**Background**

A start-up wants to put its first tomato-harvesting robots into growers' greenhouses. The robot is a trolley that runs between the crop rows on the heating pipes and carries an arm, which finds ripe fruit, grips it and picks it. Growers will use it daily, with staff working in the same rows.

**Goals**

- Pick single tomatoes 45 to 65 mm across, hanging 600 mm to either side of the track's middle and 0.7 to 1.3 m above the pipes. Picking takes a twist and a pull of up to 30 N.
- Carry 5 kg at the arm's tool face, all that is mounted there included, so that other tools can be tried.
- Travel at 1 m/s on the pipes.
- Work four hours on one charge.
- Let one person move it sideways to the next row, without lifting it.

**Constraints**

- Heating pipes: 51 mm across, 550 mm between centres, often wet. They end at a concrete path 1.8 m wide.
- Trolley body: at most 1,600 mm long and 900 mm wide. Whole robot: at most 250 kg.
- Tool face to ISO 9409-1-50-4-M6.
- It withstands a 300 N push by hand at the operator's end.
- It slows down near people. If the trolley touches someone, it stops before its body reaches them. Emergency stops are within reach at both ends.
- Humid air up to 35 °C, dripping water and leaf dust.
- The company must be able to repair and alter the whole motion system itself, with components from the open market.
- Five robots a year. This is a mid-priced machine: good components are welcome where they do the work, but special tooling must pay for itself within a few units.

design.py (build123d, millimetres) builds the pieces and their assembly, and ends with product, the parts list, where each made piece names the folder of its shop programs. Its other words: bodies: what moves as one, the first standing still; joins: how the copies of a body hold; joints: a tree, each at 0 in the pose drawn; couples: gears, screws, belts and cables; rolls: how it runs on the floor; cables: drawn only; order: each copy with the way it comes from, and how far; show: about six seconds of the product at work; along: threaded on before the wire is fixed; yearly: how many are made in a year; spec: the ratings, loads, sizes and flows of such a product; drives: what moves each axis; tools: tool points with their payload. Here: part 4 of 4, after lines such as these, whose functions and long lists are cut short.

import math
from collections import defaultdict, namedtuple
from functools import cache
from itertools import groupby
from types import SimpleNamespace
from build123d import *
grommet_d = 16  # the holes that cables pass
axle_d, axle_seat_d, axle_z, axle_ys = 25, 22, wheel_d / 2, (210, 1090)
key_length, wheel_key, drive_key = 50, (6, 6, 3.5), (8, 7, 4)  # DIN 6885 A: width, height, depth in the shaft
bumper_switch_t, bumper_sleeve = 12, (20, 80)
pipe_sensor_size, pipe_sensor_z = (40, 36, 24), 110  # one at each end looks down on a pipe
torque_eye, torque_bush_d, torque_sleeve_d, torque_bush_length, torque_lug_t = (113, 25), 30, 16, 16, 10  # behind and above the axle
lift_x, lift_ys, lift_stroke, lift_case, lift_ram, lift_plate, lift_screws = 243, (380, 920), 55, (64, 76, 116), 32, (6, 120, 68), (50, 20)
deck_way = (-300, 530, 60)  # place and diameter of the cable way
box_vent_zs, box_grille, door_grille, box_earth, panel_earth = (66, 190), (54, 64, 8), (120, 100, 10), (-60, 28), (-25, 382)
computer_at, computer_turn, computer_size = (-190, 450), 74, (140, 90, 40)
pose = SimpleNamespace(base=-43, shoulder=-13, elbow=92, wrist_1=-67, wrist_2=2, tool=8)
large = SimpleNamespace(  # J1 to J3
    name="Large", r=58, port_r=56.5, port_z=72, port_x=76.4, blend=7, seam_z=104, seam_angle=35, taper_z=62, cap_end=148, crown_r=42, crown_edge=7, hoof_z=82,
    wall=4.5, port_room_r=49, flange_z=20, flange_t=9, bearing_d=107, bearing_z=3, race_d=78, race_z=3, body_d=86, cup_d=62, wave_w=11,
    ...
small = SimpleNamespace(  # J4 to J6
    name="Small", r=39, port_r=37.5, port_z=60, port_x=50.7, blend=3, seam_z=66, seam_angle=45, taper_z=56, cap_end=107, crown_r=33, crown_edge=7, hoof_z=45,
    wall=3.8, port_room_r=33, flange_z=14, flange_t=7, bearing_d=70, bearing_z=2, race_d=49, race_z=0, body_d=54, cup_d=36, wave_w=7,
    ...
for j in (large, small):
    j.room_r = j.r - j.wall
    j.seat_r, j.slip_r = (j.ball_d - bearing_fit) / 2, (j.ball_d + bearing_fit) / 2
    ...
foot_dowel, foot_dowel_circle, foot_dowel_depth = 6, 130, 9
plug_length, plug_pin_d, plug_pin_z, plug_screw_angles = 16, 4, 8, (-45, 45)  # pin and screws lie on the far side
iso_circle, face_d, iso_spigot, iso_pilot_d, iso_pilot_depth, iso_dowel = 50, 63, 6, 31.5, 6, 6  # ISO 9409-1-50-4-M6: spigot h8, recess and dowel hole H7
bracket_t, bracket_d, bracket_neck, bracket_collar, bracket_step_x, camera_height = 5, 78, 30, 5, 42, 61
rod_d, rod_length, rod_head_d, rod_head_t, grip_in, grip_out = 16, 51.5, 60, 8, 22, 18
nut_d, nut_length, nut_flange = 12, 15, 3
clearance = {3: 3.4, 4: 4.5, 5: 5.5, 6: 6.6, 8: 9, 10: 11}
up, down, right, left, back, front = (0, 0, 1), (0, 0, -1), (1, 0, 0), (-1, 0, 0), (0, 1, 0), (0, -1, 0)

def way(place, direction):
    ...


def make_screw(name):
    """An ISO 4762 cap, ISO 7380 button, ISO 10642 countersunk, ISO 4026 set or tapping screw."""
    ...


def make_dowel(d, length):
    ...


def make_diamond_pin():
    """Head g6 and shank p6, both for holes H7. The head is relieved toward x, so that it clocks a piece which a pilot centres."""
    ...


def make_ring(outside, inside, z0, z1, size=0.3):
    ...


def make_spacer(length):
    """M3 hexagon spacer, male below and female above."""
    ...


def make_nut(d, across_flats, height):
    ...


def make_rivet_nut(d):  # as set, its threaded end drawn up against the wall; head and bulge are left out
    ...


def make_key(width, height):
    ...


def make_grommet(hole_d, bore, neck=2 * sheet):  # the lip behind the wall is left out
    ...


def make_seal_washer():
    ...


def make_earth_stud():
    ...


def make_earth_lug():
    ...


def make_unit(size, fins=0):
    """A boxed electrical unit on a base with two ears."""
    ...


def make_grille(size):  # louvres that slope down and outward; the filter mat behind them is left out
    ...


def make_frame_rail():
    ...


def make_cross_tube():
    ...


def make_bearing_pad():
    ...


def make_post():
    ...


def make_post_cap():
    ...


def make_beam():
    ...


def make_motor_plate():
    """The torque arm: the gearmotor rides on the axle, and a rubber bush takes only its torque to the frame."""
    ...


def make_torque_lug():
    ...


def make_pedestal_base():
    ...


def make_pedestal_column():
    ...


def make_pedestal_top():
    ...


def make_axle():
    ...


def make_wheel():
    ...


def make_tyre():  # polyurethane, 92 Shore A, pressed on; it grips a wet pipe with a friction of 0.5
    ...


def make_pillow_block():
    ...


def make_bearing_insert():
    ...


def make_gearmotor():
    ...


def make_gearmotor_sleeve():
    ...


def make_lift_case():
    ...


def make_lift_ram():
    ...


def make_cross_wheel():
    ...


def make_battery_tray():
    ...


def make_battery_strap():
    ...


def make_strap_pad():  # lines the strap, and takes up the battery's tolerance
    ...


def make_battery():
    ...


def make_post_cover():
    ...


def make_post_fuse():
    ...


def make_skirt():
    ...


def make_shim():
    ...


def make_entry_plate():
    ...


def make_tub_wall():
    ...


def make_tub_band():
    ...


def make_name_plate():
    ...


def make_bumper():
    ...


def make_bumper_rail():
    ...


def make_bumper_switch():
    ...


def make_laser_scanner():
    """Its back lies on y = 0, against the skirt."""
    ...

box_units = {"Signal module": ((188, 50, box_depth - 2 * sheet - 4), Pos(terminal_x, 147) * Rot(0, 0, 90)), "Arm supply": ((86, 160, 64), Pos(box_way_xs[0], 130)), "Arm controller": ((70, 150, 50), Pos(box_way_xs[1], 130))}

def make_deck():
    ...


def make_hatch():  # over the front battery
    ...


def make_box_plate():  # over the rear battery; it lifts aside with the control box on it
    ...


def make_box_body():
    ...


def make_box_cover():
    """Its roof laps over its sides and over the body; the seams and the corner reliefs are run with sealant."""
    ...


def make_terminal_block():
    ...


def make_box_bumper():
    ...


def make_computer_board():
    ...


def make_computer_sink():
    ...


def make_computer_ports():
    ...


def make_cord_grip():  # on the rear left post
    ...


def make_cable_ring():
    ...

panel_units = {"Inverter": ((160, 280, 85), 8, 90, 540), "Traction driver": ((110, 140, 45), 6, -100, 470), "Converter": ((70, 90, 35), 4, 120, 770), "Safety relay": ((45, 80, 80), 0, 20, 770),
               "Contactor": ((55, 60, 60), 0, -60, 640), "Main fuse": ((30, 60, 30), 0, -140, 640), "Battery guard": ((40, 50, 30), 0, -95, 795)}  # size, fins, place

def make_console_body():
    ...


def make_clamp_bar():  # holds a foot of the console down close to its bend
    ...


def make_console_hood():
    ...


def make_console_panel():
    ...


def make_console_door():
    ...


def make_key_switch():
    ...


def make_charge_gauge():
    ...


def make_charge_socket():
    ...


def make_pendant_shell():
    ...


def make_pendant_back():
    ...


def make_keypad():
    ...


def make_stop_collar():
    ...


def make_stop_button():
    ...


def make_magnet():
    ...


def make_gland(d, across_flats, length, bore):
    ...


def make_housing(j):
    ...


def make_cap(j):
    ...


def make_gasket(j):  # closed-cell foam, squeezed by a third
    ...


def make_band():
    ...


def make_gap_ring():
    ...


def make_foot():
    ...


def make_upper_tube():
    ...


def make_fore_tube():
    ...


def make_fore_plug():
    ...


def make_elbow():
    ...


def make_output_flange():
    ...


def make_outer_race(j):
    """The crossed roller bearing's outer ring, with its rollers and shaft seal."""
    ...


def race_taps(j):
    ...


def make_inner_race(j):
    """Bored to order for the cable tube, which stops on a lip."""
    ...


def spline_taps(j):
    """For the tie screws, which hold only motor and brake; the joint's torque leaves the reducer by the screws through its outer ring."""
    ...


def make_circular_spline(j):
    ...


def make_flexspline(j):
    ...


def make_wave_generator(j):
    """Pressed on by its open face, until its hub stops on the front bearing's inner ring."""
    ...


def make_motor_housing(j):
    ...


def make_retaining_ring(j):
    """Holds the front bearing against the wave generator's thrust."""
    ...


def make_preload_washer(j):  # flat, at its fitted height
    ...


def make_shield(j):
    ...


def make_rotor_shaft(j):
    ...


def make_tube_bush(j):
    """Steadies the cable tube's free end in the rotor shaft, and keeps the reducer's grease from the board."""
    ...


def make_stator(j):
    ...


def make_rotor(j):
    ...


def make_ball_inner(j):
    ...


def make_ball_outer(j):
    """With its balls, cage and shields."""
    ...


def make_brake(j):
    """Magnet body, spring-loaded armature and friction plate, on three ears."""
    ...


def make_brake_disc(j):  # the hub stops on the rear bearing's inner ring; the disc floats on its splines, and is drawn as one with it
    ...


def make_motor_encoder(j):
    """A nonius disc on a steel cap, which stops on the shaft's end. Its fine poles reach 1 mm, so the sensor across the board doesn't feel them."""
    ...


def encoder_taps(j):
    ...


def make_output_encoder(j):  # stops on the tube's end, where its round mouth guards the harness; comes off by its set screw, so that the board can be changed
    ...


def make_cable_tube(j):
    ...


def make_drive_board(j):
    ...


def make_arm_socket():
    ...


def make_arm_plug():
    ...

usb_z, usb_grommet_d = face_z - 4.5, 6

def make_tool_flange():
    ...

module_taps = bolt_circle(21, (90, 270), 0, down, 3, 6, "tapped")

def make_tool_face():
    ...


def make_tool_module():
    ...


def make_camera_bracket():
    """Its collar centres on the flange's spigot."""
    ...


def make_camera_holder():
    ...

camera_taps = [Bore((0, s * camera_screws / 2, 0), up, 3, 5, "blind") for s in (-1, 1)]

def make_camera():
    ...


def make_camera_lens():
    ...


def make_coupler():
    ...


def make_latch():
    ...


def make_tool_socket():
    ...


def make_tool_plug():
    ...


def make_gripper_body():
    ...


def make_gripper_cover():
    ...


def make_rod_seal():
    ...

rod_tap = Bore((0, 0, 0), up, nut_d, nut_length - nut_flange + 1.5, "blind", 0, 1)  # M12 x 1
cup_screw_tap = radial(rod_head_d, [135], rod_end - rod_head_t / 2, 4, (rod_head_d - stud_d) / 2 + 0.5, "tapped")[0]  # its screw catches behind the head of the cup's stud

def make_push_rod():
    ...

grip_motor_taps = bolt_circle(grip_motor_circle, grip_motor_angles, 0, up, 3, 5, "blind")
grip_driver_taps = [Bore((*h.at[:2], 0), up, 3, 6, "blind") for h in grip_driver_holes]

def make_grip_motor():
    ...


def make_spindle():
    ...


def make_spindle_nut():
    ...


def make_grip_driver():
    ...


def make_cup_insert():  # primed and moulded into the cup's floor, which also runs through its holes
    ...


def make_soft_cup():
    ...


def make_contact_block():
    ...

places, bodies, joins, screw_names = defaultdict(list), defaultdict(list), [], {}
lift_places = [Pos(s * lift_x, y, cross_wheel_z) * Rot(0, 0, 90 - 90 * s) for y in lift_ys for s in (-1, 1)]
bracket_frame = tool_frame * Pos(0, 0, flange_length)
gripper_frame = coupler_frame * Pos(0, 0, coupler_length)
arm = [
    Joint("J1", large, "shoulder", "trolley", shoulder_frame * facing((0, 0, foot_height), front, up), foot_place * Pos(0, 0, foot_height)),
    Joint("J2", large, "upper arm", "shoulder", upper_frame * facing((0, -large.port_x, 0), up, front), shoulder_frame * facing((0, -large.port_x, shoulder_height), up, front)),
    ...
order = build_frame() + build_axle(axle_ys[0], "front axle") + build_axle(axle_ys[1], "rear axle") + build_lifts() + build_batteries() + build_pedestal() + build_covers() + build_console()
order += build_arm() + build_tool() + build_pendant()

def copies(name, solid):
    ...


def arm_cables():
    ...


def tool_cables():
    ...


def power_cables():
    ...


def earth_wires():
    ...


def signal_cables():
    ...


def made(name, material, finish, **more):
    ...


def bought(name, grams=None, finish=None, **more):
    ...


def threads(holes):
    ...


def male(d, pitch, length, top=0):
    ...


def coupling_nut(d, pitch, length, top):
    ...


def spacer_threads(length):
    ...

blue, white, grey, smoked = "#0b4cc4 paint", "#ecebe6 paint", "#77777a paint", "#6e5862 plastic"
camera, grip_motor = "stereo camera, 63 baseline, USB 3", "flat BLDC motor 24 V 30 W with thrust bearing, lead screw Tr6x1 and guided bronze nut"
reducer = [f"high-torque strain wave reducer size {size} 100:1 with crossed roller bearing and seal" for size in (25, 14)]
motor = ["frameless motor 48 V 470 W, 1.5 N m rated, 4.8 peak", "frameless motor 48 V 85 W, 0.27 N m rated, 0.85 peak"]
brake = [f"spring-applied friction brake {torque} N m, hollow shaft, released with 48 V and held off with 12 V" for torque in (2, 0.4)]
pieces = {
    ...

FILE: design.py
    "Small rear shield": made("Small rear shield", "aluminium 6061-T6", "aluminium"),
    "Small rotor shaft": made("Small rotor shaft", "alloy steel 42CrMo4", "steel"),
    "Small cable tube": made("Small cable tube", "stainless steel 304", "stainless steel"),
    "Small drive board": made("Small drive board", "FR4", "green plastic"),
    "Small outer race": bought(reducer[1], 150, "steel"),
    "Small inner race": bought(reducer[1], 170, "steel", threads=threads(race_taps(small))),
    "Small circular spline": bought(reducer[1], 150, "steel", threads=threads(spline_taps(small))),
    "Small flexspline": bought(reducer[1], 20, "steel"),
    "Small wave generator": bought(reducer[1], 35, "steel"),
    "Small stator": bought(motor[1], 70, "copper"),
    "Small rotor": bought(motor[1], 20, "steel"),
    "Small bearing outer ring": bought("BEARING 6802"),
    "Small bearing inner ring": bought("BEARING 6802"),
    "Small brake": bought(brake[1], 55, "blackened steel"),
    "Small brake disc": bought(brake[1], 10, "steel"),
    "Small motor encoder": bought("two-track magnetic nonius disc on a cap, bore 15", 9, "blackened steel"),
    "Small output encoder": bought("two-track magnetic nonius disc on an aluminium hub, bore 10", 8, "blackened steel", threads=threads(encoder_taps(small))),
    "Small tube bush": bought("PTFE-lined plain bush 10 x 12 x 8, greased", 2, "bronze"),
    "Small retaining ring": bought("two-turn spiral retaining ring for a bore of 24", 1, "blackened steel"),
    "Small preload washer": bought("wave washer for bearing 6802, 2 high when free", 1, "blackened steel"),
    "Small spacer": bought("brass spacer M3x15 male-female", 3, "brass", threads=spacer_threads(small.spacer)),
    "Small cap post": bought("brass spacer M3x12 male-female", 2, "brass", threads=spacer_threads(small.post)),
    "Tool flange": made("Tool flange", "aluminium 6061-T6", white),
    "Tool face": made("Tool face", "aluminium 6061-T6", "aluminium"),
    "Tool module": bought("tool I/O module 48 V to 24 V 2 A, CAN to RS-485, USB 3 to fibre", 15, "green plastic", threads=threads(module_taps)),
    "Tool dowel": bought("ISO2338 6x28"),
    "Camera bracket": made("Camera bracket", "aluminium 6061-T6", "black anodised aluminium"),
    "Camera grommet": bought("split rubber cable grommet 16/3 for a wall of 5", 1.5, "black rubber", material="rubber"),
    "Small grommet": bought("rubber cable grommet 6/3", 0.2, "black rubber", material="rubber"),
    "Camera holder": made("Camera holder", "PA12", "black plastic"),
    "Camera": bought(camera, 49, "#403c3e plastic", threads=threads(camera_taps)),
    "Camera lens": bought(camera, 7, "black plastic"),
    "Coupler": made("Coupler", "aluminium 6061-T6", "#14699a anodised aluminium"),
    "Latch": made("Latch", "mild steel S235", "blackened steel"),
    "Contact block": bought("spring contact block 7 mm, four poles: 24 V 2 A and RS-485", 1, "black plastic"),
    "Tool socket": bought("keyed panel socket M8, four poles: 24 V 2 A and RS-485", 5, "nickel", threads=male(8, 1, 6) + male(8, 1, 6, 9)),
    "Tool plug": bought("keyed plug M8, four poles: 24 V 2 A and RS-485", 6, "black plastic", threads=coupling_nut(8, 1, 5.5, 9)),
    "Gripper body": made("Gripper body", "aluminium 6061-T6", "anodised aluminium"),
    "Gripper cover": made("Gripper cover", "aluminium 6061-T6", "#1450e0 anodised aluminium"),
    "Rod seal": bought("ORING 16x2"),
    "Push rod": made("Push rod", "aluminium 6061-T6", "black anodised aluminium", threads=threads([rod_tap, cup_screw_tap])),
    "Grip motor": bought(grip_motor, 85, "steel", threads=threads(grip_motor_taps)),
    "Spindle": bought(grip_motor, 15, "steel"),
    "Spindle nut": bought(grip_motor, 14, "brass", threads=male(nut_d, 1, nut_length - nut_flange, nut_length)),
    "Grip driver": bought("BLDC position driver module 24 V with RS-485, 4 A in the phases", 14, "green plastic", threads=threads(grip_driver_taps)),
    "Guide pin": bought("ISO2338 5x65"),
    "Soft cup": made("Soft cup", "silicone", "#1450e0 rubber"),
    "Cup insert": made("Cup insert", "aluminium 6061-T6", "aluminium"),
    **{name: bought(standard, finish="ISO7380" in standard and "stainless steel") for name, standard in screw_names.items()},  # cap and countersunk screws are class 10.9
    "Box screw": bought(screw_names["Box screw"], finish="blackened steel"),
}


# ---- Motion
def hinge(name, on, moves, frame, axis=up, **more):
    return {"name": name, "type": "hinge", "on": on, "moves": moves, "at": list(frame.position), "axis": list(way(frame, axis)), **more}


chain = ["trolley", "shoulder", "upper arm", "forearm", "wrist 1", "wrist 2", "tool"]
senses = [up, down, down, up, down, down]
limits = [(-360 - pose.base, 360 - pose.base), (-360 - pose.shoulder, 360 - pose.shoulder), (-165 - pose.elbow, 165 - pose.elbow), *[(-360 - a, 360 - a) for a in (pose.wrist_1, pose.wrist_2, pose.tool)]]
joints = [hinge(name, "trolley", name, Pos(0, y, axle_z), right) for name, y in zip(("front axle", "rear axle"), axle_ys)]
couples, drives = [], [{"joint": "rear axle", "by": ["Gearmotor-1", "Gearmotor sleeve-1"], "rated": 20, "peak": 40, "speed": 900, "brake": True}]
# Large joints: 1.5 N m through 100:1 at 85 %, under the reducer's 140 for the mean load, and its peak of 204. Small joints: the reducer's 14 and 36, which the motor exceeds
for k, joint in enumerate(arm):
    size, n = joint.size.name, k % 3 + 1
    joints += [hinge(joint.name, chain[k], chain[k + 1], joint.case, senses[k], range=list(limits[k])), hinge(joint.name + " rotor", joint.case_body, joint.name + " rotor", joint.case, senses[k])]
    ratio = 100 if joint.case_body == chain[k + 1] else -100
    couples += [{"follows": joint.name + " rotor", "drive": joint.name, "ratio": ratio, "between": [f"{size} wave generator-{n}", f"{size} flexspline-{n}"], "unit": True}]
    drives += [{"joint": joint.name, "by": [f"{size} stator-{n}", f"{size} rotor-{n}"], **(dict(rated=125, peak=200) if joint.size is large else dict(rated=14, peak=36)), "speed": 180, "brake": True}]
for k, at in enumerate(lift_places, 1):
    joints += [{**hinge(f"lift {k}", "trolley", f"lift {k}", at, down), "type": "slide", "range": [0, lift_stroke]}, hinge(f"cross wheel {k}", f"lift {k}", f"cross wheel {k}", at, back)]
    drives += [{"joint": f"lift {k}", "by": [f"Lift case-{k}", f"Lift ram-{k}"], "rated": 1500, "peak": 2000, "speed": 8, "brake": True}]
# The insert takes the cup's floor along while its collar stays on the nose: that draws the four fingers inward, and spreads them again
joints += [{**hinge("grip", "tool", "rod", gripper_frame), "type": "slide", "range": [-grip_in, grip_out], "flexes": "Soft cup-1"}, hinge("spindle", "tool", "spindle", gripper_frame)]
couples += [{"follows": "spindle", "drive": "grip", "ratio": -360, "between": ["Spindle-1", "Spindle nut-1"], "unit": True}]
drives += [{"joint": "grip", "by": ["Grip motor-1", "Spindle-1"], "rated": 120, "peak": 380, "speed": 37}]  # 0.055 and 0.17 N m on a lead of 1, at 35 %

if __name__ == "__main__":
    assembly = Compound(children=[
        *copies("Frame rail", make_frame_rail()),  # Frame rail
        *copies("Cross tube", make_cross_tube()),  # Cross tube
        *copies("Bearing pad", make_bearing_pad()),  # Bearing pad
        *copies("Post", make_post()),  # Post
        *copies("Post cap", make_post_cap()),  # Post cap
        *copies("Beam", make_beam()),  # Beam
        *copies("Motor plate", make_motor_plate()),  # Motor plate
        *copies("Torque lug", make_torque_lug()),  # Torque lug
        *copies("Torque bush", make_ring(torque_bush_d + 0.4, torque_sleeve_d, 1, torque_bush_length - 1)),  # Torque bush
        *copies("Torque bush sleeve", make_ring(torque_sleeve_d, 10.2, 0, torque_bush_length)),  # Torque bush sleeve
        *copies("Pedestal base", make_pedestal_base()),  # Pedestal base
        *copies("Pedestal column", make_pedestal_column()),  # Pedestal column
        *copies("Pedestal top", make_pedestal_top()),  # Pedestal top
        *copies("Axle", make_axle()),  # Axle
        *copies("Wheel", make_wheel()),  # Wheel
        *copies("Tyre", make_tyre()),  # Tyre
        *copies("Lift case", make_lift_case()),  # Lift case
        *copies("Lift ram", make_lift_ram()),  # Lift ram
        *copies("Cross wheel", make_cross_wheel()),  # Cross wheel
        *copies("Key", make_key(*wheel_key[:2])),  # Key
        *copies("Drive key", make_key(*drive_key[:2])),  # Drive key
        *copies("Rivet nut M4", make_rivet_nut(4)),  # Rivet nut M4
        *copies("Rivet nut M6", make_rivet_nut(6)),  # Rivet nut M6
        *copies("Rivet nut M8", make_rivet_nut(8)),  # Rivet nut M8
        *copies("Wheel washer", make_ring(30, 10.5, 0, 2.5)),  # Wheel washer
        *copies("Pillow block", make_pillow_block()),  # Pillow block
        *copies("Bearing insert", make_bearing_insert()),  # Bearing insert
        *copies("Gearmotor", make_gearmotor()),  # Gearmotor
        *copies("Gearmotor sleeve", make_gearmotor_sleeve()),  # Gearmotor sleeve
        *copies("Battery tray", make_battery_tray()),  # Battery tray
        *copies("Battery strap", make_battery_strap()),  # Battery strap
        *copies("Strap pad", make_strap_pad()),  # Strap pad
        *copies("Battery", make_battery()),  # Battery
        *copies("Post cover", make_post_cover()),  # Post cover
        *copies("Post fuse", make_post_fuse()),  # Post fuse
        *copies("Skirt", make_skirt()),  # Skirt
        *copies("Skirt shim", make_shim()),  # Skirt shim
        *copies("Entry plate", make_entry_plate()),  # Entry plate
        *copies("Pipe sensor", make_unit(pipe_sensor_size)),  # Pipe sensor
        *copies("Laser scanner", make_laser_scanner()),  # Laser scanner
        *copies("Bumper rail", make_bumper_rail()),  # Bumper rail
        *copies("Bumper sleeve", make_ring(bumper_sleeve[0], clearance[6], 0, bumper_sleeve[1])),  # Bumper sleeve
        *copies("Bumper switch", make_bumper_switch()),  # Bumper switch
        *copies("Bumper", make_bumper()),  # Bumper
        *copies("Tub wall", make_tub_wall()),  # Tub wall
        *copies("Tub band", make_tub_band()),  # Tub band
        *copies("Deck", make_deck()),  # Deck
        *copies("Hatch", make_hatch()),  # Hatch
        *copies("Box plate", make_box_plate()),  # Box plate
        *copies("Name plate", make_name_plate()),  # Name plate
        *copies("Grommet", make_grommet(grommet_d, 12)),  # Grommet

        *copies("Deck grommet", make_grommet(deck_way[2], 54)),  # Deck grommet
        *copies("Earth stud", make_earth_stud()),  # Earth stud
        *copies("Earth lug", make_earth_lug()),  # Earth lug
        *copies("Earth nut", make_nut(4, 7, 3.2)),  # Earth nut
        *copies("Cord grip", make_cord_grip()),  # Cord grip
        *copies("Cable ring", make_cable_ring()),  # Cable ring
        *copies("Console body", make_console_body()),  # Console body
        *copies("Clamp bar", make_clamp_bar()),  # Clamp bar
        *copies("Console hood", make_console_hood()),  # Console hood
        *copies("Console panel", make_console_panel()),  # Console panel
        *copies("Console door", make_console_door()),  # Console door
        *copies("Key switch", make_key_switch()),  # Key switch
        *copies("Charge gauge", make_charge_gauge()),  # Charge gauge
        *copies("Charge socket", make_charge_socket()),  # Charge socket
        *copies("Panel nut", make_nut(16, 24, 8)),  # Panel nut
        *copies("Inverter", make_unit(*panel_units["Inverter"][:2])),  # Inverter
        *copies("Traction driver", make_unit(*panel_units["Traction driver"][:2])),  # Traction driver
        *copies("Converter", make_unit(*panel_units["Converter"][:2])),  # Converter
        *copies("Safety relay", make_unit(*panel_units["Safety relay"][:2])),  # Safety relay
        *copies("Contactor", make_unit(*panel_units["Contactor"][:2])),  # Contactor
        *copies("Main fuse", make_unit(*panel_units["Main fuse"][:2])),  # Main fuse
        *copies("Battery guard", make_unit(*panel_units["Battery guard"][:2])),  # Battery guard
        *copies("Door grille", make_grille(door_grille)),  # Door grille
        *copies("Box grille", make_grille(box_grille)),  # Box grille
        *copies("Mains gland", make_gland(16, 19, 25, 7)),  # Mains gland
        *copies("Mains gland nut", make_nut(16, 19, 3)),  # Mains gland nut
        *copies("Box body", make_box_body()),  # Box body
        *copies("Box cover", make_box_cover()),  # Box cover
        *copies("Signal module", make_unit(box_units["Signal module"][0])),  # Signal module
        *copies("Terminal block", make_terminal_block()),  # Terminal block
        *copies("Arm supply", make_unit(box_units["Arm supply"][0], 6)),  # Arm supply
        *copies("Arm controller", make_unit(box_units["Arm controller"][0], 5)),  # Arm controller
        *copies("Box bumper", make_box_bumper()),  # Box bumper
        *copies("Vision computer", make_unit((computer_size[1], computer_size[0], computer_size[2]))),  # Vision computer
        *copies("Computer board", make_computer_board()),  # Computer board
        *copies("Computer heat sink", make_computer_sink()),  # Computer heat sink
        *copies("Computer ports", make_computer_ports()),  # Computer ports
        *copies("Pendant shell", make_pendant_shell()),  # Pendant shell
        *copies("Pendant back", make_pendant_back()),  # Pendant back
        *copies("Keypad", make_keypad()),  # Keypad
        *copies("Stop collar", make_stop_collar()),  # Stop collar
        *copies("Stop button", make_stop_button()),  # Stop button
        *copies("Gland", make_gland(12, 15, 22, 5)),  # Gland
        *copies("Gland nut", make_nut(12, 15, 3)),  # Gland nut
        *copies("Magnet", make_magnet()),  # Magnet
        *copies("Foot", make_foot()),  # Foot
        *copies("Foot dowel", make_dowel(foot_dowel, 20)),  # Foot dowel
        *copies("Arm socket", make_arm_socket()),  # Arm socket
        *copies("Arm plug", make_arm_plug()),  # Arm plug
        *copies("Output flange", make_output_flange()),  # Output flange
        *copies("Diamond pin", make_diamond_pin()),  # Diamond pin
        *copies("Band", make_band()),  # Band
        *copies("Upper tube", make_upper_tube()),  # Upper tube
        *copies("Elbow", make_elbow()),  # Elbow
        *copies("Fore tube", make_fore_tube()),  # Fore tube
        *copies("Fore plug", make_fore_plug()),  # Fore plug
        *copies("Seal washer", make_seal_washer()),  # Seal washer
        *copies("Gap ring", make_gap_ring()),  # Gap ring
        *copies("Large housing", make_housing(large)),  # Large housing
        *copies("Large cap", make_cap(large)),  # Large cap
        *copies("Large gasket", make_gasket(large)),  # Large gasket
        *copies("Large motor housing", make_motor_housing(large)),  # Large motor housing
        *copies("Large rear shield", make_shield(large)),  # Large rear shield
        *copies("Large rotor shaft", make_rotor_shaft(large)),  # Large rotor shaft
        *copies("Large cable tube", make_cable_tube(large)),  # Large cable tube
        *copies("Large drive board", make_drive_board(large)),  # Large drive board
        *copies("Large outer race", make_outer_race(large)),  # Large outer race
        *copies("Large inner race", make_inner_race(large)),  # Large inner race
        *copies("Large circular spline", make_circular_spline(large)),  # Large circular spline
        *copies("Large flexspline", make_flexspline(large)),  # Large flexspline
        *copies("Large wave generator", make_wave_generator(large)),  # Large wave generator
        *copies("Large stator", make_stator(large)),  # Large stator
        *copies("Large rotor", make_rotor(large)),  # Large rotor
        *copies("Large bearing outer ring", make_ball_outer(large)),  # Large bearing outer ring
        *copies("Large bearing inner ring", make_ball_inner(large)),  # Large bearing inner ring
        *copies("Large brake", make_brake(large)),  # Large brake
        *copies("Large brake disc", make_brake_disc(large)),  # Large brake disc
        *copies("Large motor encoder", make_motor_encoder(large)),  # Large motor encoder
        *copies("Large output encoder", make_output_encoder(large)),  # Large output encoder
        *copies("Large preload washer", make_preload_washer(large)),  # Large preload washer
        *copies("Large retaining ring", make_retaining_ring(large)),  # Large retaining ring
        *copies("Large tube bush", make_tube_bush(large)),  # Large tube bush
        *copies("Large spacer", make_spacer(large.spacer)),  # Large spacer
        *copies("Large cap post", make_spacer(large.post)),  # Large cap post
        *copies("Large dowel", make_dowel(plug_pin_d, 10)),  # Large dowel
        *copies("Small housing", make_housing(small)),  # Small housing
        *copies("Small cap", make_cap(small)),  # Small cap
        *copies("Small gasket", make_gasket(small)),  # Small gasket
        *copies("Small motor housing", make_motor_housing(small)),  # Small motor housing
        *copies("Small rear shield", make_shield(small)),  # Small rear shield
        *copies("Small rotor shaft", make_rotor_shaft(small)),  # Small rotor shaft
        *copies("Small cable tube", make_cable_tube(small)),  # Small cable tube
        *copies("Small drive board", make_drive_board(small)),  # Small drive board
        *copies("Small outer race", make_outer_race(small)),  # Small outer race
        *copies("Small inner race", make_inner_race(small)),  # Small inner race
        *copies("Small circular spline", make_circular_spline(small)),  # Small circular spline
        *copies("Small flexspline", make_flexspline(small)),  # Small flexspline
        *copies("Small wave generator", make_wave_generator(small)),  # Small wave generator
        *copies("Small stator", make_stator(small)),  # Small stator
        *copies("Small rotor", make_rotor(small)),  # Small rotor
        *copies("Small bearing outer ring", make_ball_outer(small)),  # Small bearing outer ring
        *copies("Small bearing inner ring", make_ball_inner(small)),  # Small bearing inner ring
        *copies("Small brake", make_brake(small)),  # Small brake
        *copies("Small brake disc", make_brake_disc(small)),  # Small brake disc
        *copies("Small motor encoder", make_motor_encoder(small)),  # Small motor encoder
        *copies("Small output encoder", make_output_encoder(small)),  # Small output encoder
        *copies("Small preload washer", make_preload_washer(small)),  # Small preload washer
        *copies("Small retaining ring", make_retaining_ring(small)),  # Small retaining ring
        *copies("Small tube bush", make_tube_bush(small)),  # Small tube bush
        *copies("Small spacer", make_spacer(small.spacer)),  # Small spacer
        *copies("Small cap post", make_spacer(small.post)),  # Small cap post
        *copies("Tool flange", make_tool_flange()),  # Tool flange
        *copies("Tool face", make_tool_face()),  # Tool face
        *copies("Tool module", make_tool_module()),  # Tool module
        *copies("Tool dowel", make_dowel(iso_dowel, 28)),  # Tool dowel
        *copies("Camera bracket", make_camera_bracket()),  # Camera bracket
        *copies("Camera grommet", make_grommet(grommet_d, 3.2, bracket_t)),  # Camera grommet
        *copies("Small grommet", make_grommet(usb_grommet_d, 3.2)),  # Small grommet
        *copies("Camera holder", make_camera_holder()),  # Camera holder
        *copies("Camera", make_camera()),  # Camera
        *copies("Camera lens", make_camera_lens()),  # Camera lens
        *copies("Coupler", make_coupler()),  # Coupler
        *copies("Latch", make_latch()),  # Latch
        *copies("Contact block", make_contact_block()),  # Contact block
        *copies("Tool socket", make_tool_socket()),  # Tool socket
        *copies("Tool plug", make_tool_plug()),  # Tool plug
        *copies("Gripper body", make_gripper_body()),  # Gripper body
        *copies("Gripper cover", make_gripper_cover()),  # Gripper cover
        *copies("Rod seal", make_rod_seal()),  # Rod seal
        *copies("Push rod", make_push_rod()),  # Push rod
        *copies("Grip motor", make_grip_motor()),  # Grip motor
        *copies("Spindle", make_spindle()),  # Spindle
        *copies("Spindle nut", make_spindle_nut()),  # Spindle nut
        *copies("Grip driver", make_grip_driver()),  # Grip driver
        *copies("Guide pin", make_dowel(5, 65)),  # Guide pin
        *copies("Soft cup", make_soft_cup()),  # Soft cup
        *copies("Cup insert", make_cup_insert()),  # Cup insert
        *copies("Pillow block screw", make_screw(screw_names["Pillow block screw"])),  # Pillow block screw
        *copies("Insert set screw", make_screw(screw_names["Insert set screw"])),  # Insert set screw
        *copies("Wheel screw", make_screw(screw_names["Wheel screw"])),  # Wheel screw
        *copies("Gearmotor screw", make_screw(screw_names["Gearmotor screw"])),  # Gearmotor screw
        *copies("Torque screw", make_screw(screw_names["Torque screw"])),  # Torque screw
        *copies("Lift screw", make_screw(screw_names["Lift screw"])),  # Lift screw
        *copies("Pipe sensor screw", make_screw(screw_names["Pipe sensor screw"])),  # Pipe sensor screw
        *copies("Box screw", make_screw(screw_names["Box screw"])),  # Box screw
        *copies("Tray screw", make_screw(screw_names["Tray screw"])),  # Tray screw
        *copies("Pedestal screw", make_screw(screw_names["Pedestal screw"])),  # Pedestal screw
        *copies("Sensor screw", make_screw(screw_names["Sensor screw"])),  # Sensor screw
        *copies("Skirt screw", make_screw(screw_names["Skirt screw"])),  # Skirt screw
        *copies("Bumper screw", make_screw(screw_names["Bumper screw"])),  # Bumper screw
        *copies("Tub screw", make_screw(screw_names["Tub screw"])),  # Tub screw
        *copies("Cover screw", make_screw(screw_names["Cover screw"])),  # Cover screw
        *copies("Console screw", make_screw(screw_names["Console screw"])),  # Console screw
        *copies("Unit screw", make_screw(screw_names["Unit screw"])),  # Unit screw
        *copies("Panel screw", make_screw(screw_names["Panel screw"])),  # Panel screw
        *copies("Foot screw", make_screw(screw_names["Foot screw"])),  # Foot screw
        *copies("Large tie screw", make_screw(screw_names["Large tie screw"])),  # Large tie screw
        *copies("Board screw", make_screw(screw_names["Board screw"])),  # Board screw
        *copies("Encoder set screw", make_screw(screw_names["Encoder set screw"])),  # Encoder set screw
        *copies("Large race screw", make_screw(screw_names["Large race screw"])),  # Large race screw
        *copies("Output screw", make_screw(screw_names["Output screw"])),  # Output screw
        *copies("Crown screw", make_screw(screw_names["Crown screw"])),  # Crown screw
        *copies("Large hoof screw", make_screw(screw_names["Large hoof screw"])),  # Large hoof screw
        *copies("Ring screw", make_screw(screw_names["Ring screw"])),  # Ring screw
        *copies("Wall screw", make_screw(screw_names["Wall screw"])),  # Wall screw
        *copies("Small tie screw", make_screw(screw_names["Small tie screw"])),  # Small tie screw
        *copies("Small race screw", make_screw(screw_names["Small race screw"])),  # Small race screw
        *copies("Small hoof screw", make_screw(screw_names["Small hoof screw"])),  # Small hoof screw
        *copies("Module screw", make_screw(screw_names["Module screw"])),  # Module screw
        *copies("Face screw", make_screw(screw_names["Face screw"])),  # Face screw
        *copies("Coupler screw", make_screw(screw_names["Coupler screw"])),  # Coupler screw
        *copies("Grip motor screw", make_screw(screw_names["Grip motor screw"])),  # Grip motor screw
        *copies("Grip driver screw", make_screw(screw_names["Grip driver screw"])),  # Grip driver screw
        *copies("Nose screw", make_screw(screw_names["Nose screw"])),  # Nose screw
        *copies("Latch screw", make_screw(screw_names["Latch screw"])),  # Latch screw
        *copies("Cup screw", make_screw(screw_names["Cup screw"])),  # Cup screw
        *copies("Coupler set screw", make_screw(screw_names["Coupler set screw"])),  # Coupler set screw
        *copies("Camera screw", make_screw(screw_names["Camera screw"])),  # Camera screw
        *copies("Pendant screw", make_screw(screw_names["Pendant screw"])),  # Pendant screw
    ])

product = {
    "name": "Tomato harvesting mobile manipulator",
    "yearly": 5,
    "pieces": pieces,
    "bodies": dict(bodies),
    "joins": joins,
    "joints": joints,
    "couples": couples,
    "drives": drives,
    "tools": [{"on": "Tool face-1", "at": list(bracket_frame.position), "payload_kg": 5}],
    "rolls": {"along": [0, 1, 0], "wheels": [["front axle", "Wheel-1"], ["front axle", "Wheel-2"], ["rear axle", "Wheel-3"], ["rear axle", "Wheel-4"]]},  # on its rims; in the rows the rollers run on the pipes, at 1 m/s
    # Supply rails
    #   24 V, 125 A: two batteries in series, a fuse on the plus post, isolator and main fuse, contactor; feeds the traction driver (40 A peak), the inverter (50 A peak) and, with 15 A, the lifting wheels
    #   24 V, ahead of the contactor: charging socket (20 A), and the battery guard, which the key and its own low-voltage cut-out open; behind it converter (10 A), safety relay, sensors and gauge (3 A)
    #   19 V, 6 A: converter; feeds the vision computer
    #   230 V, 6.5 A: inverter with RCD; feeds the arm supply, and is gripped by the entry plate and the mains gland. Green wires bond power panel, console, door, skirt, deck, control box and cover;
    #     frame and tub are bonded by masked faces under their screws
    #   48 V, 12 A and 20 A for 5 s: arm supply, switched by the arm controller; the coiled arm cable and the harness carry it from board to board, by plugs of 30 A on J1 to J3 and three contacts a pole on J4 to J6
    #   24 V, 2 A: tool module; the tool lead and the contact blocks carry it to the grip driver
    # Loads and inputs
    #   gearmotor: traction driver, by the orange cable; its brake and encoder by the black one; orders come from the vision computer by the grey CAN cable
    #   lifting wheels: their own drivers, by one cable a side with 24 V and CAN; the keypad works them while the trolley stands
    #   J1 to J6: each motor hangs on its drive board by the orange lead and each brake by the red one; the board reads both nonius discs with its own sensor chips
    #   grip motor and its Hall sensors: grip driver, by the orange lead; its orders come from the tool module by the RS-485 pair of the tool lead, and it finds its zero against the inner stop
    #   camera: USB lead to the tool module, which turns it into light; two fibres go on in the harness, with a coupler in each joint, and by the control box to the vision computer
    #   keypad: arm controller, by the pendant's cable and on through the safety relay's terminals
    #   laser scanners and pipe sensors: safety relay, each by its own cable; it limits the speed to 0.25 m/s near a person or a pipe's end, and on the path.
    #     Near a person, and unless both pipe sensors see a pipe, it also orders the arm to ramp down, and 0.3 s later has the arm controller cut the 48 V
    #   both stop buttons, both bumper strips, key switch: safety relay. It orders arm and trolley to ramp down, and 0.3 s later takes the traction driver's torque, the 48 V and the contactor away,
    #     so that the brakes close; it resets only if the contactor's mirror contact has closed
    "cables": power_cables() + earth_wires() + signal_cables() + arm_cables() + tool_cables(),
    "order": order,
    "show": [
        {"move": {"roll": 250, "J1": 25, "J2": -14, "J3": 22, "J4": -8}, "seconds": 1.2},
        {"move": {"J1": 0, "J2": 14, "J3": -14, "J4": 0, "J5": 10}, "seconds": 1.1},
        {"move": {"grip": -20}, "seconds": 0.9},
        {"move": {"J6": 90, "J2": 0, "J3": 0}, "seconds": 0.8},
        {"move": {"J1": -30, "J2": 12, "J3": 32, "J4": 25, "J5": -12, "J6": 0}, "seconds": 1.3},
        {"move": {"grip": 0}, "seconds": 0.9},
    ],
    "spec": {"grams": 215000, "volts": 24, "mates": [["Tool face-1", "PCD 50"]],
             "loads": [{"on": "Console hood-1", "newtons": 300, "way": [0, -1, 0]}]},  # someone pushes the trolley
}
